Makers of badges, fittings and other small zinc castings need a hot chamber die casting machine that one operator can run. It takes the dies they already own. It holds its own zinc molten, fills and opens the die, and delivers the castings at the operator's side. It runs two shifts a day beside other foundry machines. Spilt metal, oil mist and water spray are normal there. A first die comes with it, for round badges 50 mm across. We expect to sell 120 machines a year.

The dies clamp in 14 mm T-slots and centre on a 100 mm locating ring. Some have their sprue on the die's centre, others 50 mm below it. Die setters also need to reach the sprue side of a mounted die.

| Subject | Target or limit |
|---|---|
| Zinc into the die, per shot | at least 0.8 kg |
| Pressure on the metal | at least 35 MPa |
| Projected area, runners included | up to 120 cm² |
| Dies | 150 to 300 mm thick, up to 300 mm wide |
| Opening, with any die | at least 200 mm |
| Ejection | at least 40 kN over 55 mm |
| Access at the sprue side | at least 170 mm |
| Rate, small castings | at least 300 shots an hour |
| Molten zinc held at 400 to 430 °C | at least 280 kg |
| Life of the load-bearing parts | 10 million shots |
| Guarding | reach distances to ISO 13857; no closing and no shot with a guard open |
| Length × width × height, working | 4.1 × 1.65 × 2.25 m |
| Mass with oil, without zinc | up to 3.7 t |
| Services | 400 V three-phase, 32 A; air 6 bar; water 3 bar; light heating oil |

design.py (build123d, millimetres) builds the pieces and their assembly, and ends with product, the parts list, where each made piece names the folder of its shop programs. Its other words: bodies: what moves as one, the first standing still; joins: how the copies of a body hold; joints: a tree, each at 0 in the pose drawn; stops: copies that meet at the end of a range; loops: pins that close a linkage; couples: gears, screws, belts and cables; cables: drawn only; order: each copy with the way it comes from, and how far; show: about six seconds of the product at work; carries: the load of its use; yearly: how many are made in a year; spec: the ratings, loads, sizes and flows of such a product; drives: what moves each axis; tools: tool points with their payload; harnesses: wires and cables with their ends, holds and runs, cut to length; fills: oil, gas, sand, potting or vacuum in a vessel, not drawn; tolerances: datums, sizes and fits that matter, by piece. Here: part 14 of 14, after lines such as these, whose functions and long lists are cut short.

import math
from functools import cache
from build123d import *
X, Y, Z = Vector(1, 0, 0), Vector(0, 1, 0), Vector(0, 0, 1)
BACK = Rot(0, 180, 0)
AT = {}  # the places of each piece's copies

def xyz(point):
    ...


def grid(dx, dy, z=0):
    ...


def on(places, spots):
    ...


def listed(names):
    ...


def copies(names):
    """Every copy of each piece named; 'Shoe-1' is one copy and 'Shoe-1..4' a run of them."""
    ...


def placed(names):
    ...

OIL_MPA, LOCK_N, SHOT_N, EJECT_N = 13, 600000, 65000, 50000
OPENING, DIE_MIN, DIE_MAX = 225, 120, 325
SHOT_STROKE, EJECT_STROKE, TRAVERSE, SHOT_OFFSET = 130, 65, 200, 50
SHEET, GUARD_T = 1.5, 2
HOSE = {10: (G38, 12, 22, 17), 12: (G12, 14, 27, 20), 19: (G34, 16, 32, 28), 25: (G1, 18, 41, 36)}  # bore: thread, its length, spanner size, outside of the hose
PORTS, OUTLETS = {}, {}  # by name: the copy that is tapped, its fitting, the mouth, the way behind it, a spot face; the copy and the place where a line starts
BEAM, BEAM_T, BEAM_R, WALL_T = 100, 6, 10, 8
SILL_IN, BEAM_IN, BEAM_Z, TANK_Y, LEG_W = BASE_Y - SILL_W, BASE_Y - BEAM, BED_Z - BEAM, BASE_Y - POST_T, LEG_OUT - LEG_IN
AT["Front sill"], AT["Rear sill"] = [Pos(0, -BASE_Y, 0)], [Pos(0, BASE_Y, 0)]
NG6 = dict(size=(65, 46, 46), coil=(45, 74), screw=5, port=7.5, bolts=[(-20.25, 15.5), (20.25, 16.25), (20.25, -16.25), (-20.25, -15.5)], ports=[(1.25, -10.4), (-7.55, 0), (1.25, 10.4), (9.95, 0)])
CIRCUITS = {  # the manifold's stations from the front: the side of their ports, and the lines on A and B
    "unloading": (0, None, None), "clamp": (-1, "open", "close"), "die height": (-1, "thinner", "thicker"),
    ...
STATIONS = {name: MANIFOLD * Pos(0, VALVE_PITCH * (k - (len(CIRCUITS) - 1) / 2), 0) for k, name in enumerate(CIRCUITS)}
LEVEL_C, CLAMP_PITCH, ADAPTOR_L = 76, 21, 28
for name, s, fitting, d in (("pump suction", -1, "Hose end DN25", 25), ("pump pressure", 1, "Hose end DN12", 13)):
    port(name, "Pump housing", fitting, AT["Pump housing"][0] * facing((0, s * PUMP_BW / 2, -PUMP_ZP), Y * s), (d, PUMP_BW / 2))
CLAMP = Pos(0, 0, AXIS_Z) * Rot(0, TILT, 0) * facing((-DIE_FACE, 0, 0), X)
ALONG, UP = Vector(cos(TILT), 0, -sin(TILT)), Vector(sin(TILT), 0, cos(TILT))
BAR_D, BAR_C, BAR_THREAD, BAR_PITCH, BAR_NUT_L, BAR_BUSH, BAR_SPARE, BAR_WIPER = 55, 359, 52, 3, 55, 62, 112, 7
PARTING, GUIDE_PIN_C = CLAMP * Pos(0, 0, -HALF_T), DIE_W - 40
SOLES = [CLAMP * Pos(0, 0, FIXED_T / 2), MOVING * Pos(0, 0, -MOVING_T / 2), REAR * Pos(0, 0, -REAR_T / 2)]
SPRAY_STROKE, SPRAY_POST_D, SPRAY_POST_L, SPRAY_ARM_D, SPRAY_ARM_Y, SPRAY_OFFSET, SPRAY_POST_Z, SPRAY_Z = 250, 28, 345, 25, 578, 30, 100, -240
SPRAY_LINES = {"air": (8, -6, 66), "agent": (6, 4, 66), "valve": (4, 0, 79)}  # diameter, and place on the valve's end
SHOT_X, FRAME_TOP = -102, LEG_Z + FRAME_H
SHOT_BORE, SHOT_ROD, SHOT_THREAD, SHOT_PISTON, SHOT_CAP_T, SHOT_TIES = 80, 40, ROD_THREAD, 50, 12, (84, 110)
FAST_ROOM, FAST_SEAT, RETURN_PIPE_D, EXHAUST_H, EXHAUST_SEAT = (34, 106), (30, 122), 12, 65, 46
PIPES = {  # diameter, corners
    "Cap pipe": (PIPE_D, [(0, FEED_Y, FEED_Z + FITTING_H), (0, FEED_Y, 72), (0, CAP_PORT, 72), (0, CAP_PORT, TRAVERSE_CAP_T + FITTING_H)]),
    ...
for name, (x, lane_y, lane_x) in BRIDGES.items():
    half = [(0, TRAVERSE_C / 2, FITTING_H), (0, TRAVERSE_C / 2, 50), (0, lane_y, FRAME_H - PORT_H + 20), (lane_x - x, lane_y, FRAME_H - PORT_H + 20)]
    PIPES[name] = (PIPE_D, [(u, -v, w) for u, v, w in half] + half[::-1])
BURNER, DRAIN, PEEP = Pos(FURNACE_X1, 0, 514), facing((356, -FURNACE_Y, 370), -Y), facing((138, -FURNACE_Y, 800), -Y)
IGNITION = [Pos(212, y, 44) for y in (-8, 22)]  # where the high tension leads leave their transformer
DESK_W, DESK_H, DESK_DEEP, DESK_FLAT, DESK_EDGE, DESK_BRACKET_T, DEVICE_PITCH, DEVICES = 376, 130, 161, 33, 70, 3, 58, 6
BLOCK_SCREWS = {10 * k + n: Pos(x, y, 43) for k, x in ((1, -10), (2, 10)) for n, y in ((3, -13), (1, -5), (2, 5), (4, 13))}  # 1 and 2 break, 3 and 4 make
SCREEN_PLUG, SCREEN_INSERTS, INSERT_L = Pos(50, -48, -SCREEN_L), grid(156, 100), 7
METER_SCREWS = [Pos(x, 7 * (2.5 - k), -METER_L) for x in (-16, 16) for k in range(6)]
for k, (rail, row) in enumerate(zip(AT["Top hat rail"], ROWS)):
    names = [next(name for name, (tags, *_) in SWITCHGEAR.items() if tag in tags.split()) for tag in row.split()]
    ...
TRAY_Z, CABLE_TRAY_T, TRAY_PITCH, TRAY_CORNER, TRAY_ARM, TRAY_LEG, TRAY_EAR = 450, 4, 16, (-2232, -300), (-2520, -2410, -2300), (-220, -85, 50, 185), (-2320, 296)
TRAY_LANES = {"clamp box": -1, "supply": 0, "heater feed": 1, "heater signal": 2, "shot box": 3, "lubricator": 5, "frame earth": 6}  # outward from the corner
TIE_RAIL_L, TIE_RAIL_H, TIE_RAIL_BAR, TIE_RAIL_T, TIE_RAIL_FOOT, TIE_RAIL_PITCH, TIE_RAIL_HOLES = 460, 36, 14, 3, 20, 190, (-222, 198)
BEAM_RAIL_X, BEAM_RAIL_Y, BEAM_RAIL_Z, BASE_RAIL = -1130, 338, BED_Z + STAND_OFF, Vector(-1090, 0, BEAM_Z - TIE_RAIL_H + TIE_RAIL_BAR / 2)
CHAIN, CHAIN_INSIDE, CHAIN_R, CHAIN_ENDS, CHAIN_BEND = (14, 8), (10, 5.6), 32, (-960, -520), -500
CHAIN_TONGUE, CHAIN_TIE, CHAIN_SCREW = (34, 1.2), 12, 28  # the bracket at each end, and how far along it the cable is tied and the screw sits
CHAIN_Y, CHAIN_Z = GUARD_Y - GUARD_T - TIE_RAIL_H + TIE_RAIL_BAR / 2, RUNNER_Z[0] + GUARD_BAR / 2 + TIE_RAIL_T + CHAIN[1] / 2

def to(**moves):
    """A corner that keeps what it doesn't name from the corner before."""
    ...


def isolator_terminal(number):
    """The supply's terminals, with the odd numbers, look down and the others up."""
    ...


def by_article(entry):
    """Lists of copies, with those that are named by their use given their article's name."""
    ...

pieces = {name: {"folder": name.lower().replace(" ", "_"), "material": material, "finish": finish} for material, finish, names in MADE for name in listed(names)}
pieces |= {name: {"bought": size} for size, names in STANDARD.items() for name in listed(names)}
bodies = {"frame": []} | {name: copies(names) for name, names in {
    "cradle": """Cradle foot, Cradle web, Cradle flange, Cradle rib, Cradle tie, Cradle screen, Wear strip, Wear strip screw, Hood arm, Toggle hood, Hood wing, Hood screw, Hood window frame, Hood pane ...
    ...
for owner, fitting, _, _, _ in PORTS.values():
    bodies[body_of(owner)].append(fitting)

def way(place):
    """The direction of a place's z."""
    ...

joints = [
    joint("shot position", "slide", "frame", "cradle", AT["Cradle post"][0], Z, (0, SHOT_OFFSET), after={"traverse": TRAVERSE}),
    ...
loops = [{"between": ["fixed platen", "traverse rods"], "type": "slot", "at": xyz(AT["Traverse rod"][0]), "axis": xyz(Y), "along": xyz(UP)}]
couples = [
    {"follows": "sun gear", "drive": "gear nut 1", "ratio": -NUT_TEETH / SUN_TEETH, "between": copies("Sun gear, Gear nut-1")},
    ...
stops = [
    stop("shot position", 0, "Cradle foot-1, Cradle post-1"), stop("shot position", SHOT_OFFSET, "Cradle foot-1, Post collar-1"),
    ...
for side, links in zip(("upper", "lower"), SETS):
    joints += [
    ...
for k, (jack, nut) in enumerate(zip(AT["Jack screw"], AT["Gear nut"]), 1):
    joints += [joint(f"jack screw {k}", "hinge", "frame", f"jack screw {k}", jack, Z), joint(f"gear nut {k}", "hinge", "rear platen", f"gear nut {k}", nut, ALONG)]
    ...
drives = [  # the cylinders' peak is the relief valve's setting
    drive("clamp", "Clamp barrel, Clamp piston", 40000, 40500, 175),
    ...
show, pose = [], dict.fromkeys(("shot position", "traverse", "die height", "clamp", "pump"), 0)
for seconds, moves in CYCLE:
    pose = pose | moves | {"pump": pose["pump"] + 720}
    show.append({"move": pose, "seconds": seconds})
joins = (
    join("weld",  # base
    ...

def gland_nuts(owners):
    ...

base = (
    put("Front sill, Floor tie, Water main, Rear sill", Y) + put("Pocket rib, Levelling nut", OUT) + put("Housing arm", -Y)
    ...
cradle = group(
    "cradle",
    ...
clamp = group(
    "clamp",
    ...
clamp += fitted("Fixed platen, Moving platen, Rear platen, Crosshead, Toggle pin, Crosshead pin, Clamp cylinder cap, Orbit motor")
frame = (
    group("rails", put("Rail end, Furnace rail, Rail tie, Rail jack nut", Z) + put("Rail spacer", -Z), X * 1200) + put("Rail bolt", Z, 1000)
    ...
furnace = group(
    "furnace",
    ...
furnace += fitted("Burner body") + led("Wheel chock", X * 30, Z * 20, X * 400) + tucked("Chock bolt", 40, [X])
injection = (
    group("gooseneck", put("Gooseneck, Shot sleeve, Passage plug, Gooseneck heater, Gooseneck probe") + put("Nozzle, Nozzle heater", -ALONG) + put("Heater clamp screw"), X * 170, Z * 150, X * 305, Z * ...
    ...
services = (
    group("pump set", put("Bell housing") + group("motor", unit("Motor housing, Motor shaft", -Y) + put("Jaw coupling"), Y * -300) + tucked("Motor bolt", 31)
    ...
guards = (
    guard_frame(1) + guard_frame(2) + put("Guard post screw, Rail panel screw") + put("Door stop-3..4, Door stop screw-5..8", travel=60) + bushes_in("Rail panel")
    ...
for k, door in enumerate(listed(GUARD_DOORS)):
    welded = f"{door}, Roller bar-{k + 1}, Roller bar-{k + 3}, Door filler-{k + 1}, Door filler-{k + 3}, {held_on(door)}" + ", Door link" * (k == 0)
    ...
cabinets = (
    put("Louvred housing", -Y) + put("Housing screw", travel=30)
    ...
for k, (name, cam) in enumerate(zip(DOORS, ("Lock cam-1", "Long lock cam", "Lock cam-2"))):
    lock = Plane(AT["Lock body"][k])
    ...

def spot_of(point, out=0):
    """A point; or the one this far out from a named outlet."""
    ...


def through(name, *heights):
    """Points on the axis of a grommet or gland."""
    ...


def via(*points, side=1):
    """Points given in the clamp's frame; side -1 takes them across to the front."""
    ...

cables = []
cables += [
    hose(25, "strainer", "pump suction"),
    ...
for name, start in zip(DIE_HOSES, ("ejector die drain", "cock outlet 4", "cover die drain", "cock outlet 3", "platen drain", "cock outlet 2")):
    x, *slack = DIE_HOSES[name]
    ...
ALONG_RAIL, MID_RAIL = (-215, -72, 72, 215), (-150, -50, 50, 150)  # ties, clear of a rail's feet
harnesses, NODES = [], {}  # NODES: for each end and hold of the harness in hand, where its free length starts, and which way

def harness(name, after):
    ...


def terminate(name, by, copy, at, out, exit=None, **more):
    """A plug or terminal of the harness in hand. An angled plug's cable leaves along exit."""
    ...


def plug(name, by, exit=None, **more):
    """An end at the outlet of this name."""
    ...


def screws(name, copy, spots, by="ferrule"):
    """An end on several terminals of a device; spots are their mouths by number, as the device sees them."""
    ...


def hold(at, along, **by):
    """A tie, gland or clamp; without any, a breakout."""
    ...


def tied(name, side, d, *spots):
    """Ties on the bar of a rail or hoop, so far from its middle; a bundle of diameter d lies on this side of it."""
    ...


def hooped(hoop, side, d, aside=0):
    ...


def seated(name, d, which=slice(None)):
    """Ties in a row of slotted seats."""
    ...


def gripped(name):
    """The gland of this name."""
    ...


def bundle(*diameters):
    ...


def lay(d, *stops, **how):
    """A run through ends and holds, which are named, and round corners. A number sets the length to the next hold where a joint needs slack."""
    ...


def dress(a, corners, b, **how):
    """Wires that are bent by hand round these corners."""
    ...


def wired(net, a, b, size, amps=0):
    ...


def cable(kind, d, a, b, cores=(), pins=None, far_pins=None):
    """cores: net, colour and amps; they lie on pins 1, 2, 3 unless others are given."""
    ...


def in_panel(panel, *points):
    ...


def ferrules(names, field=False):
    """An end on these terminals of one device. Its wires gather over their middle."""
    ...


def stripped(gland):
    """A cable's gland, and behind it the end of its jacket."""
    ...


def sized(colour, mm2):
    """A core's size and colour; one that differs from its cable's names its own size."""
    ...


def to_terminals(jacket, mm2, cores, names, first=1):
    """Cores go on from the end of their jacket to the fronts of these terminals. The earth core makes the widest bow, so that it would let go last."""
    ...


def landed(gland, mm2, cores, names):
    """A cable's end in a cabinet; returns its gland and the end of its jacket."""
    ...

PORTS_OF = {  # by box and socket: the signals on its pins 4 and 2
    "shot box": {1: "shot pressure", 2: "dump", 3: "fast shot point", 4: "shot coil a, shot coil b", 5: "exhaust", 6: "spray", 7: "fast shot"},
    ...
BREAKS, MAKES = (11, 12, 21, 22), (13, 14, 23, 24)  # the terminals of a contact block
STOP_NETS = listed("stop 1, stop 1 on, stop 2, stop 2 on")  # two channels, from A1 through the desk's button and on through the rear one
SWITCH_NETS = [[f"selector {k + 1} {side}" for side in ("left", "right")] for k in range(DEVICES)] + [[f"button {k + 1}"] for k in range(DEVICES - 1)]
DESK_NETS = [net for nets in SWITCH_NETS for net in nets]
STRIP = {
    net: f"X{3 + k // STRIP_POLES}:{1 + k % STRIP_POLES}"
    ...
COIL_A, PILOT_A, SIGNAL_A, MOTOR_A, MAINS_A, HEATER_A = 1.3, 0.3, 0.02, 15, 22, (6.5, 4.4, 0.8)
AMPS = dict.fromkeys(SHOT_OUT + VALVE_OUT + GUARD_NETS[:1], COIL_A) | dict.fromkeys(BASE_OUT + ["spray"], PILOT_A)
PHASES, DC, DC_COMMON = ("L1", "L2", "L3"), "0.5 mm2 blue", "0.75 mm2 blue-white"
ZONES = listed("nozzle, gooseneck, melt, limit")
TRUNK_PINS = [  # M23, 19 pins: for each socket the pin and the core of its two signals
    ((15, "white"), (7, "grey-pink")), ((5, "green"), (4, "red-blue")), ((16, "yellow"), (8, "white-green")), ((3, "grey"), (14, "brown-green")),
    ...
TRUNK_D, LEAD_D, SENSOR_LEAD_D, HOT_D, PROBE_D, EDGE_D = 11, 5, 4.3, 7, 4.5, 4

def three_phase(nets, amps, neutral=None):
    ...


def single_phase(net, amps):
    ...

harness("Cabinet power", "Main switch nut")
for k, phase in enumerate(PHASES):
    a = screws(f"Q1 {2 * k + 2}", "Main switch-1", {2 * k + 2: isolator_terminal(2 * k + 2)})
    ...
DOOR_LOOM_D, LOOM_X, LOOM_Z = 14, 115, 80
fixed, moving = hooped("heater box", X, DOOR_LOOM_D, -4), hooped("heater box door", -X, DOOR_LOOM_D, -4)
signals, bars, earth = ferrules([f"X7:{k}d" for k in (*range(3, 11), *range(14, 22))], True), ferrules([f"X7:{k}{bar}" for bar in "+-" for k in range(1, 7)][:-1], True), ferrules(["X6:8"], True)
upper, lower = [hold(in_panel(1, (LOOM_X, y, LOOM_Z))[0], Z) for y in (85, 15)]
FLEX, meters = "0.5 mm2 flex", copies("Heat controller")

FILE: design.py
SCREEN_SOCKETS = [AT["Touch screen"][0] * SCREEN_PLUG * BACK * Pos(x, 0) for x in (-8, 8)]
screen = terminate("screen", "pluggable 3.81 2", "Touch screen-1", SCREEN_SOCKETS[0].position, -X, row=xyz(Y), keyed="coding pins")
for node in (screen, screws("rear stop", "Contact block-13", {n: BLOCK_SCREWS[n] for n in BREAKS})):
    behind = NODES[node].position
    dress(lower, [NODES[lower].position - Z * 34, Vector(LOOM_Z + SHEET, behind.Y, behind.Z)], node)
wired("+24V heater box", f"{bars}.5+", "screen.1", f"{FLEX} blue", 0.3)
wired("0V", f"{bars}.5-", "screen.2", f"{FLEX} blue-white", 0.3)
REAR_STOP_NETS = listed("stop 1 on, stop 2 on, stop 1 back, stop 2 back")
for k, (net, screw) in enumerate(zip(REAR_STOP_NETS, BREAKS[::2] + BREAKS[1::2])):
    wired(net, f"{signals}.{3 + k}d", f"rear stop.{screw}", f"{FLEX} blue", SIGNAL_A)

harness("Heater box data", "Lock nut-3")  # a twisted pair, from device to device
fixed, moving, first = hooped("heater box", Z, 4, 12), hooped("heater box door", -Z, 4, 12), ferrules(["X7:1d", "X7:2d"], True)
dress(first, [NODES[first].position + X * 32, *in_panel(1, (70, -76, 82), (120, -95, 26))], fixed, cover="twisted")
lay(4, fixed, 350, *in_panel(1, (192, -95, 40), (192, 107, 125)), moving, cover="twisted")
stations = [screws(f"{zone} data", copy, {n: METER_SCREWS[n - 1] * BACK for n in (5, 6)}) for zone, copy in zip(ZONES, meters)]
stations = [stations[k] for k in (1, 3, 2, 0)] + [terminate("screen data", "pluggable 3.81 2", "Touch screen-1", SCREEN_SOCKETS[1].position, -X, row=xyz(Y), keyed="coding pins")]
dress(moving, [*in_panel(1, (112, 107, 143), (112, 100, 92)), NODES[stations[0]].position - X * 10], stations[0], cover="twisted")
for a, b in zip(stations, stations[1:]):
    dress(a, [Vector(LOOM_Z + 12, *tuple(NODES[node].position)[1:]) for node in (a, b)], b, cover="twisted")
for k, (net, colour) in enumerate((("data A", "violet"), ("data B", "white"))):
    pins = [f"{first}.{k + 1}d", *[f"{node}.{k + 5}" for node in stations[:-1]], f"screen data.{k + 1}"]
    for a, b in zip(pins, pins[1:]):
        wired(net, a, b, f"0.25 mm2 flex {colour}", SIGNAL_A)

# From the switch cabinet's floor the cables drop onto the tray, and go on inside the beams.
SERVICES_SET, CABINETS_SET, BEAM_FLOOR = services[-1]["put"][-1], "Heater box screw", BEAM_Z + BEAM_T


def over_tray(name, d, grip):
    """A cable's stops from its gland along its lane of the tray."""
    arm, leg = seated(f"{name} arm", d), seated(f"{name} leg", d)
    lane = NODES[arm[0]].position
    corner = [(NODES[leg[0]].position.X, lane.Y, lane.Z)] if leg else []
    drop = [to(z=lane.Z + 16 * (TRAY_LANES[name] in (2, 3))), to(y=lane.Y)] if leg else [to(z=lane.Z + 4)]
    return [grip, *drop, *arm, *corner, *leg]


def through_rear_beam(name, d, grip, lane, length, exit_gland):
    """On from the tray to the gland at the beam's far end, which is returned. The cable is drawn through without slack."""
    *stops, last = over_tray(name, d, grip)
    far = gripped(exit_gland)
    lay(14, *stops, last)
    x, _, z = NODES[far].position
    lay(d, last, length, to(y=lane, z=(BEAM_FLOOR + z) / 2), (-2000, lane, z), (x, lane - 16, z), far)
    return far


def trunk(box, exit=None):
    """A box's trunk, from its M23 plug to the strips; returns its gland in the cabinet. The gland is threaded before the cores get their ferrules."""
    entries = [(net, *TRUNK_PINS[socket - 1][k]) for socket, nets in PORTS_OF[box].items() for k, net in enumerate(listed(nets))]
    first = STRIP[entries[0][0]]
    coils = sum(sorted(AMPS.get(net, SIGNAL_A) for net, *_ in entries)[-3:])
    cores = [(net, colour, AMPS.get(net, SIGNAL_A)) for net, _, colour in entries] + [("+24V sensors", "brown 1 mm2", 0.3), ("0V", "blue 1 mm2", round(coils + 0.2, 1))]
    grip, jacket = landed(box, 0.5, cores, [STRIP[net] for net, *_ in entries] + [f"{first}+", f"{first}-"])
    kind = {"base box": "16x0.5 + 3x1 grey PUR cable", "clamp box": "16x0.5 + 3x1 PUR chain cable"}.get(box, "16x0.5 + 3x1 PUR cable")
    cable(kind, TRUNK_D, plug(box, "M23 19", exit), jacket, cores, [number for _, number, _ in entries] + [19, 6])
    return grip


harness("Supply cable", CABINETS_SET)
cores = three_phase([f"{phase} in" for phase in PHASES], [MAINS_A] * 3, 7)
grip, jacket = stripped("supply")
isolator = screws("Q1 1", "Main switch-1", {n: isolator_terminal(n) for n in (1, 3, 5)})
dress(jacket, [NODES[jacket].position + Z * 16, *in_panel(0, (-200, -100, 150), (-248, -50, 150))], isolator)
for k, (net, colour, amps) in enumerate(cores[:3]):
    wired(net, f"{jacket}.{k + 1}", f"{isolator}.{2 * k + 1}", sized(colour, 6), amps)
to_terminals(jacket, 6, cores[3:], ["X1:16", "X1:4"], 4)
lay(14, *over_tray("supply", 14, grip), to(y=345), to(y=spot_of("supply").Y, z=spot_of("supply").Z), plug("supply", "screw", pitch=2))
cable("5x6 rubber cable", 14, "supply", jacket, cores)

harness("Motor cable", CABINETS_SET)
cores = three_phase("UVW", [MOTOR_A] * 3)
grip, jacket = landed("motor", 2.5, cores, "X1:20 X1:21 X1:22 X1:6")
lay(10.5, grip, to(z=476), (-2565, -320, 476), (-2565, spot_of("motor").Y, spot_of("motor").Z), plug("motor", "screw", pitch=2))
cable("4x2.5 oil-proof cable", 10.5, "motor", jacket, cores)

harness("Lubricator cable", CABINETS_SET)
cores = single_phase("L lubricator", 0.2)
grip, jacket = landed("lubricator", 1.5, cores, "X1:19 X1:18 X1:7")
*ties, last = over_tray("lubricator", 7, grip)
lay(7, *ties, last)
lay(7, last, 588, (-2230, -380, 456), (-2150, -345, 495), *through("lubricator entry", -35, 50), to(y=spot_of("lubricator").Y, z=spot_of("lubricator").Z), plug("lubricator", "screw", pitch=2))
cable("3x1.5 oil-proof cable", 7, "lubricator", jacket, cores)

harness("Base earth", CABINETS_SET)
cores = [("PE", "green-yellow", 0)]
grip, jacket = landed("frame earth", 6, cores, "X1:3")
lay(7, *over_tray("frame earth", 7, grip), to(x=-2165), (-2165, -360, 400), plug("base earth", "ring M6"))
cable("1x6 sheathed cable", 7, "base earth", jacket, cores)

harness("Heater feed", CABINETS_SET)
cores = three_phase(PHASES, HEATER_A, HEATER_A[0])
(grip, jacket), (box_grip, box_jacket) = landed("heater feed", 6, cores, "X1:10 X1:12 X1:14 X1:17 X1:5"), landed("heater supply", 6, cores, "X6:9 X6:10 X6:11 X6:12 X6:2")
far = through_rear_beam("heater feed", 14, grip, 312, 1985, "feed exit")
lay(14, far, to(y=440), to(z=355), hooped("leg face", Z, 14), to(x=15), (*tuple(NODES[box_grip].position)[:2], 385), box_grip)
cable("5x6 rubber cable", 14, jacket, box_jacket, cores)

harness("Heater signal cable", CABINETS_SET)
cores = [
    ("data A", "violet", SIGNAL_A), ("data B", "white", SIGNAL_A), *[(net, colour, SIGNAL_A) for net, colour in zip(REAR_STOP_NETS, ("green", "yellow", "grey", "pink"))],
    ("+24V heater box", "brown", 1.3), ("0V", "blue", 1.3),
]
grip, jacket = landed("heater signal", 0.75, cores, [f"X2:{k}" for k in range(16, 22)] + ["X2:15+", "X2:14-"])
box_grip, box_jacket = landed("heater control", 0.75, cores, [f"X7:{k}" for k in range(1, 7)] + ["X7:12+", "X7:12-"])
far = through_rear_beam("heater signal", 10.5, grip, 300, 2012, "signal exit")
lay(13, far, to(y=442), to(x=-280, z=336), hooped("leg face", -Z, 10.5), to(x=40), (*tuple(NODES[box_grip].position)[:2], 365), box_grip)
cable("8x0.75 screened cable, twisted in pairs", 10.5, jacket, box_jacket, cores)

harness("Shot trunk", CABINETS_SET)
far = through_rear_beam("shot box", TRUNK_D, trunk("shot box", -Z), 290, 2026, "shot exit")
ties = [hooped("guard foot", X, TRUNK_D), *tied("side guard", X, TRUNK_D, *ALONG_RAIL)]
lay(TRUNK_D, far, to(y=430), (-287, 390, 625), *ties, to(z=1360), (*tuple(NODES["shot box"].position)[:2], 1500), "shot box")

harness("Clamp trunk", CABINETS_SET)  # it hangs in a loop that follows die height, traverse and shot position
grip, leg, (ear,) = trunk("clamp box", -Y), seated("clamp box leg", TRUNK_D), seated("tray ear", TRUNK_D)
lay(TRUNK_D, grip, to(z=478), (-2262, -300, 478), *leg, to(y=TRAY_EAR[1]), ear)
tie_rod = placed("Clamp tie rod-3")[0].position
ties = [hold(tie_rod + ALONG * ((x - tie_rod.X) / ALONG.X) + Y * (6 + TRUNK_D / 2 + 0.1), ALONG, tie="Clamp tie rod-3") for x in (-2160, -2110)]
lay(2 * TRUNK_D, ear, 1150, (-2540, 296, 456), (-2540, 230, 900), (-2330, 130, 1110), ties[0])
lay(TRUNK_D, *ties, (NODES["clamp box"].position.X, *tuple(NODES[ties[1]].position)[1:]), "clamp box")

harness("Valve trunk", CABINETS_SET)
grip, far = trunk("valve box", -Y), gripped("valve exit")
lay(TRUNK_D, grip, 645, to(z=480), to(y=-300), to(x=-2120), to(x=-2000, z=BEAM_FLOOR + 6), to(x=NODES[far].position.X), far)
lay(TRUNK_D, far, to(z=625), (-1822, -200, 625), "valve box")

harness("Base trunk", CABINETS_SET)
grip = trunk("base box")
ties = [*tied("trunk", -Y, TRUNK_D, *ALONG_RAIL), hooped("beam end", -Y, TRUNK_D, -16)]
lay(TRUNK_D, grip, to(x=-2080), to(y=NODES[ties[0]].position.Y, z=NODES[ties[0]].position.Z), *ties, to(x=-1270), (-1208, -235, 574), (-1198, -235, 420), (-1160, -280, 335), "base box")

# The desk is wired on the bench, and joins its cable by a pair of plugs.
DESK_CORES = [(net, "black", SIGNAL_A) for net in STOP_NETS + DESK_NETS] + [("+24V sensors", "black", 0.1)]
DESK_PLUG, DESK_LOOM = Vector(*through("desk exit", -62)[0]), Vector(0, -440, 478)
harness("Desk cable", gland_nuts("Desk bracket"))
grip, jacket = landed("desk", 0.5, DESK_CORES, [STRIP[net] for net, *_ in DESK_CORES[:-1]] + [f"{STRIP[DESK_NETS[8]]}+"])
(far, far_jacket), out = stripped("desk exit"), gripped("desk entry")
top = through("desk entry", 92)[0]
lay(13, grip, 1255, to(z=474), (-2240, -340, 484), to(x=-2100), to(x=top.X, y=top.Y, z=BEAM_FLOOR + 8), out)
lay(12, out, top, through("desk exit", 62)[0], far)
cable("25x0.5 black control cable", 13, jacket, far_jacket, DESK_CORES)
terminate("plug", "Micro-Fit 2x12", None, DESK_PLUG, Z, row=xyz(X), mates="Desk loom.socket", fitted_in_place=True, after="Desk shell-1")
lay(3, far_jacket, "plug")
for k, (net, colour, amps) in enumerate(DESK_CORES, 1):
    wired(net, f"{far_jacket}.{k}", f"plug.{k}", sized(colour, 0.5), amps)

harness("Desk loom", "Contact block-12")
terminate("socket", "Micro-Fit 2x12", None, DESK_PLUG, -Z, row=xyz(X), mates="Desk cable.plug")
blocks = [screws(f"S{k + 1}", f"Contact block-{k + 1}", {n: BLOCK_SCREWS[n] for n in numbers}) for k, numbers in enumerate([MAKES] * DEVICES + [MAKES[:3]] * (DEVICES - 1) + [BREAKS])]
columns = [NODES[block].position.X for block in blocks[:DEVICES]]
spine = {x: hold(DESK_LOOM + X * x, X) for x in [x + math.copysign(20, DESK_PLUG.X - x) for x in columns if abs(x - DESK_PLUG.X) > 25] + [DESK_PLUG.X]}
for a, b in zip(sorted(spine), sorted(spine)[1:]):
    dress(spine[a], [], spine[b], cover="ties")
dress("socket", [DESK_PLUG - Z * 32, DESK_LOOM + Vector(DESK_PLUG.X + 18, 16, 4)], spine[DESK_PLUG.X], cover="ties")
for name in blocks:
    mouth = NODES[name]
    branch = min(spine, key=lambda x: abs(x - mouth.position.X))
    dress(spine[branch], [DESK_LOOM + X * mouth.position.X, mouth.position + mouth.direction * 18], name)
numbers = {net: k for k, (net, *_) in enumerate(DESK_CORES, 1)}
for name, nets in zip(blocks, SWITCH_NETS):
    for net, screw in zip(nets, MAKES[1::2]):
        wired(net, f"socket.{numbers[net]}", f"{name}.{screw}", DC, SIGNAL_A)
for screw, net in zip(BREAKS, STOP_NETS):
    wired(net, f"socket.{numbers[net]}", f"{blocks[-1]}.{screw}", DC, SIGNAL_A)
common = blocks[:DEVICES][::-1] + blocks[DEVICES:-1]
for a, b in zip([f"socket.{len(DESK_CORES)}"] + [f"{name}.23" for name in common], common):
    wired("+24V sensors", a, f"{b}.13", DC, 0.1)


# Leads from the four boxes. Each has an M12 plug: 1 plus, 3 minus, 4 and 2 the signals.
SENSOR_CABLE = ("3x0.34 PUR cable", SENSOR_LEAD_D)


def socket_of(box, socket, **more):
    return plug(f"{box} {socket}", "M12 4", keyed="numbered sleeves", **more)


def lead(box, socket, far, sensor=False, kind="4x0.5 PUR cable", d=LEAD_D):
    """The cable from a box's socket to an end; returns the end at the box. Only a sensor takes the plus."""
    signals = [(net, colour, AMPS.get(net, SIGNAL_A)) for net, colour in zip(listed(PORTS_OF[box][socket]), ("black", "white"))]
    cores = [("+24V sensors", "brown", 0.05)] * sensor + [("0V", "blue", signals[0][2])] + signals
    pins = [1] * sensor + [3, 4, 2]
    cable(kind, d, f"{box} {socket}", far, cores, pins, pins if "M12" in harnesses[-1]["ends"][far]["by"] else None)
    return f"{box} {socket}"


def double_valve(box, socket, name):
    """A valve's two coils share a lead: its first plug passes the second signal on to the other."""
    a, link, b = [plug(f"{name} coil {which}", "mould") for which in ("a", "link", "b")]
    lay(LEAD_D, link, b)
    cable("3x0.5 PUR cable", LEAD_D, link, b, [("0V", "blue", COIL_A), (f"{name} coil b", "white", COIL_A)])
    return lead(box, socket, a), a


def forked(box, socket, at, along, body, ends, kind="4x0.5 PUR cable", d=LEAD_D, sensors=(True, True)):
    """A lead with a moulded fork, which gives each of two devices its signal; returns the fork."""
    harnesses[-1]["ends"]["fork"], NODES["fork"] = {"by": "splice", "at": xyz(at), "along": xyz(along), "body": body}, Axis(xyz(at), along)
    lead(box, socket, "fork", True, kind, d)
    for k, (far, net, sensor) in enumerate(zip(ends, listed(PORTS_OF[box][socket]), sensors)):
        cores = [("+24V sensors", "brown", 0.05)] * sensor + [("0V", "blue", AMPS.get(net, SIGNAL_A)), (net, "black", AMPS.get(net, SIGNAL_A))]
        cable("3x0.5 PUR cable", LEAD_D, "fork", far, cores, [1] * sensor + [2, 3 + k], [1, 3, 4] if sensor else None)
    return "fork"


harness("Valve leads", "Stack screw")
for socket, circuit in zip((7, 8, 6, 4, 2, 1), CIRCUITS):
    socket_of("valve box", socket)
    near, far = double_valve("valve box", socket, circuit)
    (x, y, _), (_, far_y, z) = NODES[near].position, NODES[far].position
    lay(LEAD_D, near, (x, y, z - 60), (x - 25, far_y, z), far)
lay(LEAD_D, socket_of("valve box", 5), to(z=668), to(x=-1880, y=-90), plug("creep coil", "mould"))
lead("valve box", 5, "creep coil")
near, coil, monitor = socket_of("valve box", 3), plug("guard coil", "mould"), plug("guard monitor", "mould")
fork = forked("valve box", 3, Vector(-1872, -30, 708), -Y, "frame", (coil, monitor), sensors=(False, True))
harnesses[-1]["runs"].append({"via": [near, 135, xyz(Vector(-1848, 8, 680)), fork]})
lay(LEAD_D, fork, to(y=-90), coil)
lay(LEAD_D, fork, to(y=-120), to(x=-2160), to(y=-90), monitor)

harness("Clamp leads", "Sensor rail screw-7")
RETAINER = AT["Retainer plate"][0]
for socket, name, aside in ((1, "thinnest", ALONG), (2, "thickest", -Y)):
    near, far = socket_of("clamp box", socket), plug(f"{name} sensor", "M12 4", aside)
    lay(LEAD_D, near, *[RETAINER * Pos(-125, 55, 100), RETAINER * Pos(-125, 80, 48)] * (socket == 2), far)
    lead("clamp box", socket, far, True, *SENSOR_CABLE)
rail, gather = seated("sensor rail", bundle(*[SENSOR_LEAD_D] * 3), slice(1)) + seated("sensor rail", SENSOR_LEAD_D, slice(1, None)), hold(RETAINER * Pos(-268, 40, 60), ALONG)
for socket in (3, 5, 7):
    lay(LEAD_D, socket_of("clamp box", socket, fitted_in_place=True), spot_of(f"clamp box {socket}", 66), RETAINER * Pos(-262, 40, 104), gather)
lay(LEAD_D, gather, *through("back tail", -30, 42), rail[0])
lay(LEAD_D, *rail, plug("locked sensor", "M12 4", -ALONG))
lay(LEAD_D, rail[0], CLAMP * Pos(262, 32, -1185), CLAMP * Pos(300, 0, -1185), plug("open sensor", "M12 4", ALONG, keyed="numbered sleeves"))
lay(LEAD_D, rail[0], CLAMP * Pos(266, 28, -1165), CLAMP * Pos(285, -88, -1165), CLAMP * Pos(290, -92, -1239), plug("transducer", "M12 4", Y, keyed="numbered sleeves"))
for socket, far in ((3, "locked sensor"), (5, "open sensor")):
    lead("clamp box", socket, far, True, *SENSOR_CABLE)
lead("clamp box", 7, "transducer", True, *SENSOR_CABLE)

harness("Ejector lead", "Sensor rail screw-7")  # it droops between the platens as the die opens
near, hoop, grip, moving = socket_of("clamp box", 4, fitted_in_place=True), hooped("retainer", -ALONG, 6), gripped("front tail"), hooped("platen", -Y, 6)
lay(6, near, spot_of("clamp box 4", 70), RETAINER * Pos(-60, 95, 70), RETAINER * Pos(60, 95, 55), hoop, RETAINER * Pos(280, 50, 50), grip)
lay(12, grip, 1030, (-1600, -284, 1060), (-1350, -284, 990), moving)
ends = [plug(f"ejector {name} sensor", "M12 4") for name in ("back", "out")]
fork = forked("clamp box", 4, SOLES[1] * Pos(-290, -5, -40), -ALONG, "moving platen", ends, "4x0.34 PUR chain cable", 6)
harnesses[-1]["runs"].append({"via": [moving, 175, xyz(SOLES[1] * Pos(-285, -22, 25)), fork]})
for far in ends:
    lay(LEAD_D, fork, spot_of(far, 75), far)

harness("Drop sensor lead", SERVICES_SET)
lay(LEAD_D, socket_of("base box", 7, fitted_in_place=True), to(x=-1050), to(y=-325, z=345), to(z=spot_of("drop sensor").Z), plug("drop sensor", "lead"))
lead("base box", 7, "drop sensor", True, *SENSOR_CABLE)

harness("Air valve lead", SERVICES_SET)
near, far = socket_of("base box", 5, fitted_in_place=True), plug("air valve coil", "mould")
lay(LEAD_D, near, to(x=-1080), to(y=-320, z=330), *through("coil exit", -40), *through("coil entry", -40), to(z=spot_of("air valve coil").Z), far)
lead("base box", 5, far)

harness("Base leads", "Chain screw")
GREY_LEAD = "4x0.5 grey PUR cable"
sockets = {socket: socket_of("base box", socket) for socket in (1, 2, 3, 4, 6, 8)}
gather, under_beam = hooped("beam side", Y, bundle(LEAD_D, LEAD_D, SENSOR_LEAD_D, EDGE_D)), tied("base", X, bundle(LEAD_D, EDGE_D), *MID_RAIL)
for socket in (1, 3, 6, 8):
    lay(LEAD_D, sockets[socket], spot_of(sockets[socket], 100 - 3 * socket), (-1135, -232, 410), gather)
for socket in (2, 4):
    lay(LEAD_D, sockets[socket], spot_of(sockets[socket], 66), (BASE_RAIL.X + 8, -235, BASE_RAIL.Z - 20), under_beam[0])
door_tie = hooped("beam end", Z, LEAD_D)
lay(LEAD_D, gather, 288, to(z=574), (-1280, -336, 589), door_tie, to(x=-1490), to(y=-348, z=660), to(z=730), spot_of("door coils", 35), plug("door coils", "mould"))
lead("base box", 8, "door coils")
for k, (side, s, start) in enumerate((("front", -1, [gather]), ("rear", 1, under_beam)), 1):
    members = [LEAD_D] + [SENSOR_LEAD_D] * (s < 0)
    across, ties = hooped(f"{side} across", X * s, bundle(*members, EDGE_D), -10), tied(side, -Y, bundle(*members), *ALONG_RAIL)
    lay(LEAD_D, *start, *[to(y=246), (BEAM_RAIL_X + 4, 244, 440)] * (s > 0), to(z=BEAM_RAIL_Z), across)
    lay(LEAD_D, across, to(y=-356 if s < 0 else 331), *ties)
    switch = plug(f"{side} interlock", "lead")
    x, y, z = NODES[switch].position
    dress(ties[-1], [NODES[ties[-1]].position + X * 25, (NODES[ties[-1]].position.X + 55, s * 356, 589), (x, s * 356, 589), (x, s * 354, 698), (x, y, z - 14)], switch)
    lead("base box", k, f"{side} interlock", True, GREY_LEAD)
    (fixed,), (moving,) = [tied(f"{side} chain {name}", Z, EDGE_D + 2 * CHAIN_TONGUE[1], hole + CHAIN_SCREW - CHAIN_TIE) for name, hole in zip(("shelf", "bracket"), TIE_RAIL_HOLES)]
    lay(EDGE_D, across, to(y=s * 336), (-1120, s * 350, 712), (-1090, s * CHAIN_Y, 714), (-1020, s * CHAIN_Y, 712), fixed)
    chain_length = sum(CHAIN_BEND - NODES[node].position.X for node in (fixed, moving)) + math.pi * CHAIN_R
    harnesses[-1]["runs"].append({"via": [fixed, round(chain_length), [CHAIN_BEND + CHAIN_R, s * CHAIN_Y, CHAIN_Z + CHAIN_R], moving], "chain": True})
    on_door = hooped(f"{side} door", Y * s, EDGE_D, 14)  # the lead keeps to the door's skin, clear of the runner
    lay(EDGE_D, moving, (-590, s * 406, 780), (-592, s * 428, 820), (-562, s * 428, 890), on_door, to(y=spot_of(f"{side} edge").Y, z=spot_of(f"{side} edge").Z), plug(f"{side} edge", "lead"))
    lead("base box", k + 2, f"{side} edge", kind="2x0.25 PUR chain cable", d=EDGE_D)
    if s < 0:  # the nozzle sensor's lead has a loop to the cradle, which rises with the shot position
        on_foot, on_cradle = hooped("cradle foot", Z, SENSOR_LEAD_D, -10), tied("cradle", X, SENSOR_LEAD_D, *MID_RAIL)
        lay(LEAD_D, ties[-1], 240, (-470, -352, 590), (-440, -365, 660), on_foot)
        lay(LEAD_D, on_foot, to(y=-256), to(x=-336), *on_cradle, (-322, 280, 648), (-350, 326, 640), plug("seated sensor", "M12 4", -Z, after="Sensor rail screw-7"))
        lead("base box", 6, "seated sensor", True, "3x0.34 grey PUR cable", SENSOR_LEAD_D)


def on_return_pipe(side, d, *heights):
    x, y, _ = (AT["Return pipe"][0] * Pos(PIPES["Return pipe"][1][2])).position + side * ((RETURN_PIPE_D + d) / 2 + 0.1)
    return [hold((x, y, z), Z, tie="Return pipe-1") for z in heights]


harness("Head leads", "Shot valve screw")
shelf = seated("head", bundle(*[LEAD_D] * 3))
sockets = {socket: socket_of("shot box", socket) for socket in (1, 2, 3, 4, 5, 7)}
for socket in (3, 4, 5):
    lay(LEAD_D, sockets[socket], to(x=-274), (-276, 475, 1612), shelf[0])
lay(LEAD_D, *shelf)
lay(LEAD_D, sockets[1], to(x=-295), spot_of("transmitter", 73), plug("transmitter", "M12 4"))
lay(LEAD_D, sockets[2], to(x=-243), (-236, 440, 1625), (-222, 420, 1568), plug("dump coil", "mould"))
lay(LEAD_D, sockets[7], to(x=-275, z=1675), to(y=662), to(x=-200, z=spot_of("fast shot coil").Z), plug("fast shot coil", "mould"))
lay(LEAD_D, shelf[0], (-280, 400, 1612), (-302, 365, 1659), double_valve("shot box", 4, "shot")[1])
lay(LEAD_D, shelf[-1], to(y=190), (-222, 130, 1570), *on_return_pipe(X, LEAD_D, 1490, 1410), (-222, 132, 1351), plug("exhaust coil", "mould"))
on_rod = hold((SHOT_X - SHOT_TIES[0] / 2 - 8 - LEAD_D / 2 - 0.1, -SHOT_TIES[1] / 2, 1535), Z, tie="Shot tie rod-1")
lay(LEAD_D, shelf[-1], to(y=150), (-200, 0, 1585), (-160, -55, 1580), on_rod, (-157, -120, 1470), (-96, -160, 1435), plug("shot switch", "lead"))
for socket, far, sensor in ((1, "transmitter", True), (2, "dump coil", False), (3, "shot switch", True), (5, "exhaust coil", False), (7, "fast shot coil", False)):
    lead("shot box", socket, far, sensor)

# From the heater box, heaters' leads and thermocouples run on different sides of the rails, up beside the furnace and over the frame's shoulder. Their ties are of stainless steel.
harness("Heater leads", CABINETS_SET)
HOT = bundle(*[HOT_D] * 3)
ties = tied("leg", X, HOT, -140, -30, 100, 215) + [hooped("frame", X, HOT), hooped("shoulder", -Z, HOT), hooped("arch", -Z, HOT)]
lay(HOT_D, *ties[:5], to(z=1085), (-60, 372, 1085), (-232, 360, 1070), *ties[5:])
for k, (name, zone, amps, names, corners) in enumerate((
    ("nozzle heater", "nozzle", HEATER_A[0], "X6:13 X6:14 X6:3", [(-232, 110, 1062), (-236, 90, 1012), (-274, 70, 1012)]),
    ("gooseneck heater 1", "gooseneck", HEATER_A[1] / 2, "X6:15 X6:16 X6:4", [(-232, 10, 1075), (-171, -28, 1090)]),
    ("gooseneck heater 2", "gooseneck", HEATER_A[1] / 2, "X6:17 X6:18 X6:5", [(-232, 75, 1070), (-171, 28, 1085)]),
)):
    cores = single_phase(f"{zone} heat", amps)
    grip, jacket = landed(name, 1.5, cores, names)
    lay(HOT_D, grip, to(z=400), to(x=43, y=372), ties[0])
    lay(HOT_D, ties[-1], *corners, plug(name, "lead"))
    cable("3x1.5 grey silicone cable, glass braided", HOT_D, name, jacket, cores)

harness("Burner cable", CABINETS_SET)  # it is unplugged, and its ties are cut, before the furnace is rolled out
cores = single_phase("melt heat", HEATER_A[2])
grip, jacket = landed("burner", 1.5, cores, "X6:19 X6:20 X6:6")
lay(HOT_D, grip, to(z=425), to(x=110, y=336), *tied("furnace", -Z, HOT_D, *MID_RAIL), to(x=640), hooped("furnace end", -Z, HOT_D), plug("burner", "M12 power 4"))
cable("3x1.5 silicone cable", HOT_D, "burner", jacket, cores, (1, 3, 4))

harness("Thermocouples", CABINETS_SET)
PROBES = bundle(*[PROBE_D] * 4)
grip, jacket = stripped("probes")
low, high = tied("leg", -Y, PROBES, -150, -40), tied("leg", -Y, PROBES, 100, 215) + [hooped("frame", -Y, PROBES)]
over = [hooped(name, Z, bundle(PROBE_D, PROBE_D)) for name in ("shoulder", "arch")]
lay(6, grip, to(z=370), to(x=29, y=365), low[0], cover="grey sleeve")
lay(6, *low, *high, to(z=1095), (-60, 356, 1095), (-232, 345, 1085), *over)
lay(6, over[-1], (-232, 100, 1085), (-240, 60, 1013), (-288, 45, 1013), plug("nozzle probe", "lead"))
lay(6, over[-1], (-232, 50, 1095), (-177, 0, 1100), plug("gooseneck probe", "lead"))
lay(6, high[-1], to(z=spot_of("melt probe").Z), (22, 250, 1079), plug("melt probe", "screw", pitch=2))
lay(6, low[-1], (60, 345, 700), (194, 320, 700), hooped("furnace top", -X, PROBE_D), to(z=930), spot_of("limit probe", 120), plug("limit probe", "screw", pitch=2))
pairs = [[(f"{zone} K+", "green", 0), (f"{zone} K-", "white", 0)] for zone in ZONES]
to_terminals(jacket, 0.5, [core for pair in pairs for core in pair], [f"X7:{k}" for k in range(14, 22)])
for k, (zone, pair) in enumerate(zip(ZONES, pairs)):
    cable("2x0.5 screened thermocouple cable K, glass braided", PROBE_D, f"{zone} probe", jacket, pair, far_pins=(2 * k + 1, 2 * k + 2))

harness("Ignition leads", "Burner bolt")  # they come with the burner
for k, start in enumerate(on([BURNER], IGNITION), 1):
    a, b = terminate(f"transformer {k}", "lead", "Burner body-1", start.position, X), terminate(f"electrode {k}", "lead", "Burner body-1", start.position + Vector(18, 0, -70), X)
    lay(8, a, 150, *[NODES[node].position + X * (60 - 18 * n) for n, node in enumerate((a, b))], b)
    cable("1x1 silicone ignition cable, 10 kV", 6, a, b, [(f"spark {k}", "black", 0.03)])

# Air: inlet, dump valve, filter, regulator and oiler, agent can, door valve, sprayer.
# The release agent reaches the sprayer at 5.8 bar; the air's orifice keeps the mixing bore at about 3.5, so the agent flows in at 2.6 mL/s.
AIR, AGENT, DOOR_AIR = ("black PU hose 8x6", 8), ("black PU hose 6x4", 6), ("black PU hose 4x2.5", 4)


def push_in(name):
    return plug(name, "fitting")


harness("Air supply", SERVICES_SET)
lay(8, push_in("air inlet"), to(y=-300), to(x=-1190, y=-330), *through("air entry", -42), to(x=-1260, y=-348), *through("air exit", -42, 100), to(x=-1510), spot_of("air valve in", 32), push_in("air valve in"))
lay(8, push_in("air valve out"), to(z=295), to(x=spot_of("air filter").X, y=spot_of("air filter").Y), push_in("air filter"))
lay(8, push_in("air oiler"), to(z=335), (-1408, -372, 262), *through("spray entry", 198, -60), to(x=-1260, y=-300), *through("spray exit", -60, 85), to(y=-140), spot_of("can air in", 35), push_in("can air in"))
cable("blue PU hose 8x6", 8, "air inlet", "air valve in")
cable("blue PU hose 8x6", 8, "air valve out", "air filter")
cable(*AIR, "air oiler", "can air in")

harness("Door hoses", "Rail panel screw")
for name, s, length, which in (("shut", -1, 255, slice(1, None, -1)), ("open", 1, 228, slice(2, None))):
    x, y, z = through(f"door {name} entry", 0)[0]
    lay(4, push_in(f"door valve {name}"), length, to(y=-341), (x - s * 30, -348, z - 4), (x + s * 6, y - 7, z + 2), (x + s * 50, y - 3, 823), *seated("door hoses", 4, which), push_in(f"door cylinder {name}"))
    cable(*DOOR_AIR, f"door valve {name}", f"door cylinder {name}")

harness("Sprayer lines", "Sprayer screw")  # the loop from the nozzle guard to the arm lets the clamp traverse and rise
PAIR, TWIN, TRIO = bundle(8, 6), bundle(8, 8), bundle(8, 6, EDGE_D)
on_beam, under_beam = hooped("beam end", Y, TWIN, 16), tied("base", -X, TWIN, -120, 25, 165)
for name in ("door air in", "door air on"):
    lay(8, push_in(name), (spot_of(name).X, -348, 700), to(z=610), on_beam)
lay(8, on_beam, 420, to(x=-1290), (-1250, -290, 576), (-1172, -215, 576), to(z=BASE_RAIL.Z), *under_beam)
lay(8, push_in("can air on"), to(y=15), (-1110, -20, BASE_RAIL.Z - 6), under_beam[0])
lay(6, push_in("agent"), to(z=400), (-1105, 105, BASE_RAIL.Z), under_beam[-1])
rear = tied("rear", Y, PAIR, *MID_RAIL, 215)
on_side, on_top = seated("side guard", PAIR), seated("nozzle guard", PAIR, slice(2)) + seated("nozzle guard", TRIO, slice(2, None))
lay(8, under_beam[-1], (-1145, 235, BASE_RAIL.Z), to(z=BEAM_RAIL_Z), hooped("rear across", -X, PAIR, 10), to(y=372), *rear, (-560, 372, 590), (-440, 372, 600), (-392, 343, 660), (-392, 343, 860), *on_side, to(z=1300), (-256, 340, 1315), *on_top)
on_arm = hold(CLAMP * Pos(-SPRAY_ARM_D / 2 - TRIO / 2 - 0.1, SPRAY_ARM_Y, 10), ALONG, tie="Sprayer arm-1")
lay(16, on_top[-1], 520, (-256, -130, 1320), (-262, -130, 1500), (-290, -45, 1550), on_arm)
for name, (d, *_) in SPRAY_LINES.items():
    lay(d, on_arm, plug(f"sprayer {name}", "mould" if name == "valve" else "fitting"))
lay(EDGE_D, socket_of("shot box", 6), to(x=-258), (-260, 480, 1606), *seated("spray head", EDGE_D), to(y=185), (-244, 142, 1560), *on_return_pipe(-X, EDGE_D, 1470, 1390), (-256, 100, 1318), on_top[-1])
lead("shot box", 6, "sprayer valve", kind="2x0.5 PUR chain cable", d=EDGE_D)
for size, a, b in ((AIR, "can air on", "door air in"), (AIR, "door air on", "sprayer air"), (AGENT, "agent", "sprayer agent")):
    cable(*size, a, b)

def coupled(name):
    """An oil hose's end, which screws into this port."""
    owner, coupling, *_ = PORTS[name]
    return terminate(name, "fitting", owner, OUTLETS[name][1].position, way(OUTLETS[name][1]), drawn=coupling)


def clamped(lane, *numbers):
    """A lane of these hose clamps."""
    places = [(f"Triple hose clamp-{k}", AT["Triple hose clamp"][k - 1] * Pos(0, 0, 16 + lane * CLAMP_PITCH)) for k in numbers]
    return [hold(place, Plane(place).x_dir, by=copy) for copy, place in places]


def hosed(*stops):
    """An oil hose from port to port: lengths, clamps and points on its way."""
    a, b = coupled(stops[0]), coupled(stops[-1])
    harnesses[-1]["runs"].append({"via": [stop if isinstance(stop, (str, int)) else xyz(stop) for stop in stops]})
    cable("black hydraulic hose DN10", HOSE[10][3], a, b)


harness("Oil hoses", SERVICES_SET)  # from the manifold to the drives; those to the clamp hang in loops that follow die height, traverse and shot position
for lane, (a, b, lengths, points) in enumerate((
    ("seat", "traverse rod side", (275, 640, 795), [(-400, 385, 455), (-290, 392, 440), (-190, 415, 540), (-160, 420, 700), (-155, 423, 840)]),
    ("withdraw", "traverse cap side", (275, 660, 835), [(-400, 400, 455), (-270, 404, 440), (-130, 416, 520), (-70, 422, 660), (-55, 424, 790)]),
    ("charge", "accumulator", (210, 685, 1325), [(-400, 450, 545), (-280, 456, 670), (-210, 452, 800), (-186, 452, 1050)]),
)):
    first, second, third = clamped(lane, 1, 2, 3)
    bow = [(-1810, 400 + 12 * lane, 555 + 20 * lane), (-1690, 420 + 20 * lane, 500)]
    hosed(a, lengths[0], first, lengths[1], *bow, second, 750, third, lengths[2], *points, b)
hosed("close", 810, (-2300, -105, 580), (-2430, -90, 720), *via((-30, -255, -1855)), "clamp cap")
hosed("open", 810, (-2250, -110, 665), (-2310, -130, 820), *via((-90, -145, -1700)), "clamp head")
hosed("thinner", 930, (-2215, -32, 655), (-2290, -60, 780), *via((-100, -150, -1790), (-115, 80, -1710)), "motor front")
hosed("thicker", 1010, (-2240, -20, 625), (-2320, 40, 770), *via((100, -150, -1800), (115, 80, -1710)), "motor rear")
hosed("retract", 980, (-2230, 60, 660), (-2290, 180, 810), *via((255, -175, -1680)), *clamped(0, 4), 965, *via((261, -130, -1200), (268, -70, -820), (215, 50, -635)), "ejector head")
hosed("eject", 960, (-2230, 70, 640), (-2270, 210, 800), *via((278, -180, -1700)), *clamped(1, 4), 1125, *via((282, -130, -1200), (285, -130, -800), (215, -105, -575), (65, -92, -575)), "ejector cap")

product = {
    "name": "hot chamber die casting machine",
    "yearly": 120,
    "pieces": pieces,
    "bodies": by_article(bodies),
    "joins": by_article(joins),
    "joints": joints,
    "loops": loops,
    "couples": couples,
    "stops": by_article(stops),
    "drives": drives,
    "tools": [{"on": "Moving platen-1", "at": xyz(PARTING), "payload_kg": 0.9}],
    "carries": [{"on": ["Pot-1"], "newtons": 3140}],  # 320 kg of zinc
    "tolerances": {  # the crosshead runs on two rods at once
        "Rear platen": {"general": "ISO 2768-mK", "features": [{"at": xyz(place), "position": 0.08} for place in grid(BAR_C, 0, -10)]},
        "Crosshead": {"general": "ISO 2768-mK", "features": [{"at": xyz(place), "size": "H7", "position": 0.04} for place in grid(BAR_C, 0)]},
    },
    "fills": [{"in": "Tank floor-1", "of": "mineral oil", "litres": 210}],
    "order": by_article(base + cradle + clamp + frame + furnace + injection + services + guards + cabinets),
    "cables": cables,
    "harnesses": by_article(harnesses),
    "show": show,
    "spec": {
        "size": [3570, 1450, 1880],
        "grams": 3295000,  # 3115 kg and 210 L of oil, without zinc
        "volts": 400,
        "watts": 10500,
        "hot": {"Nozzle heater-1": 450, "Gooseneck heater-1": 450, "Gooseneck heater-2": 450, "Pot-1": 430, "Burner end wall-1": 120, "Burner pump-1": 50},
        "mates": [["Fixed platen-1", "T-slot 14"], ["Moving platen-1", "T-slot 14"], ["Valve manifold-1", "NG6 subplate"], ["Head block-1", "NG10 subplate"]],
        "flows": [
            {"of": "mineral oil", "bar": 10 * OIL_MPA, "in": xyz(PORTS[a][2]), "out": xyz(b), "bore": clear}
            for a, b, clear in (
                ("pressure", STATIONS["clamp"] * Pos(*NG6["ports"][0], -2), 5), ("close", STATIONS["clamp"] * Pos(*NG6["ports"][3], -2), 6),
                ("traverse rod side", PORTS["outer bridge pipe front"][2], 2), ("lift in", PORTS["exhaust"][2], 5),
            )
        ] + [
            {"of": "water", "bar": 3, "in": xyz(PORTS["water supply"][2]), "out": xyz(PORTS["cock outlet 1"][2]), "open": {"cock 1": 0}, "shut": {"cock 1": 90}, "bore": 6},
            {"of": "water", "bar": 3, "in": xyz(PORTS["cooler drain"][2]), "out": xyz(PORTS["water return"][2]), "bore": 6},
        ],
        "work": [
            {"drive": "clamp", "by": "fluid", "out": "platen", "travel": OPENING, "newtons": LOCK_N, "rated": 40000},
            {"drive": "shot", "by": "fluid", "out": "shot", "travel": SHOT_STROKE, "newtons": SHOT_N, "rated": 65300},
            {"drive": "ejector", "by": "fluid", "out": "ejector", "travel": EJECT_STROKE, "newtons": EJECT_N, "rated": EJECT_N},
        ],
        "loads": [{"in": copy, "bar": 10 * OIL_MPA} for copy in copies("Clamp barrel, Ejector barrel, Shot barrel, Traverse barrel")],
    },
}
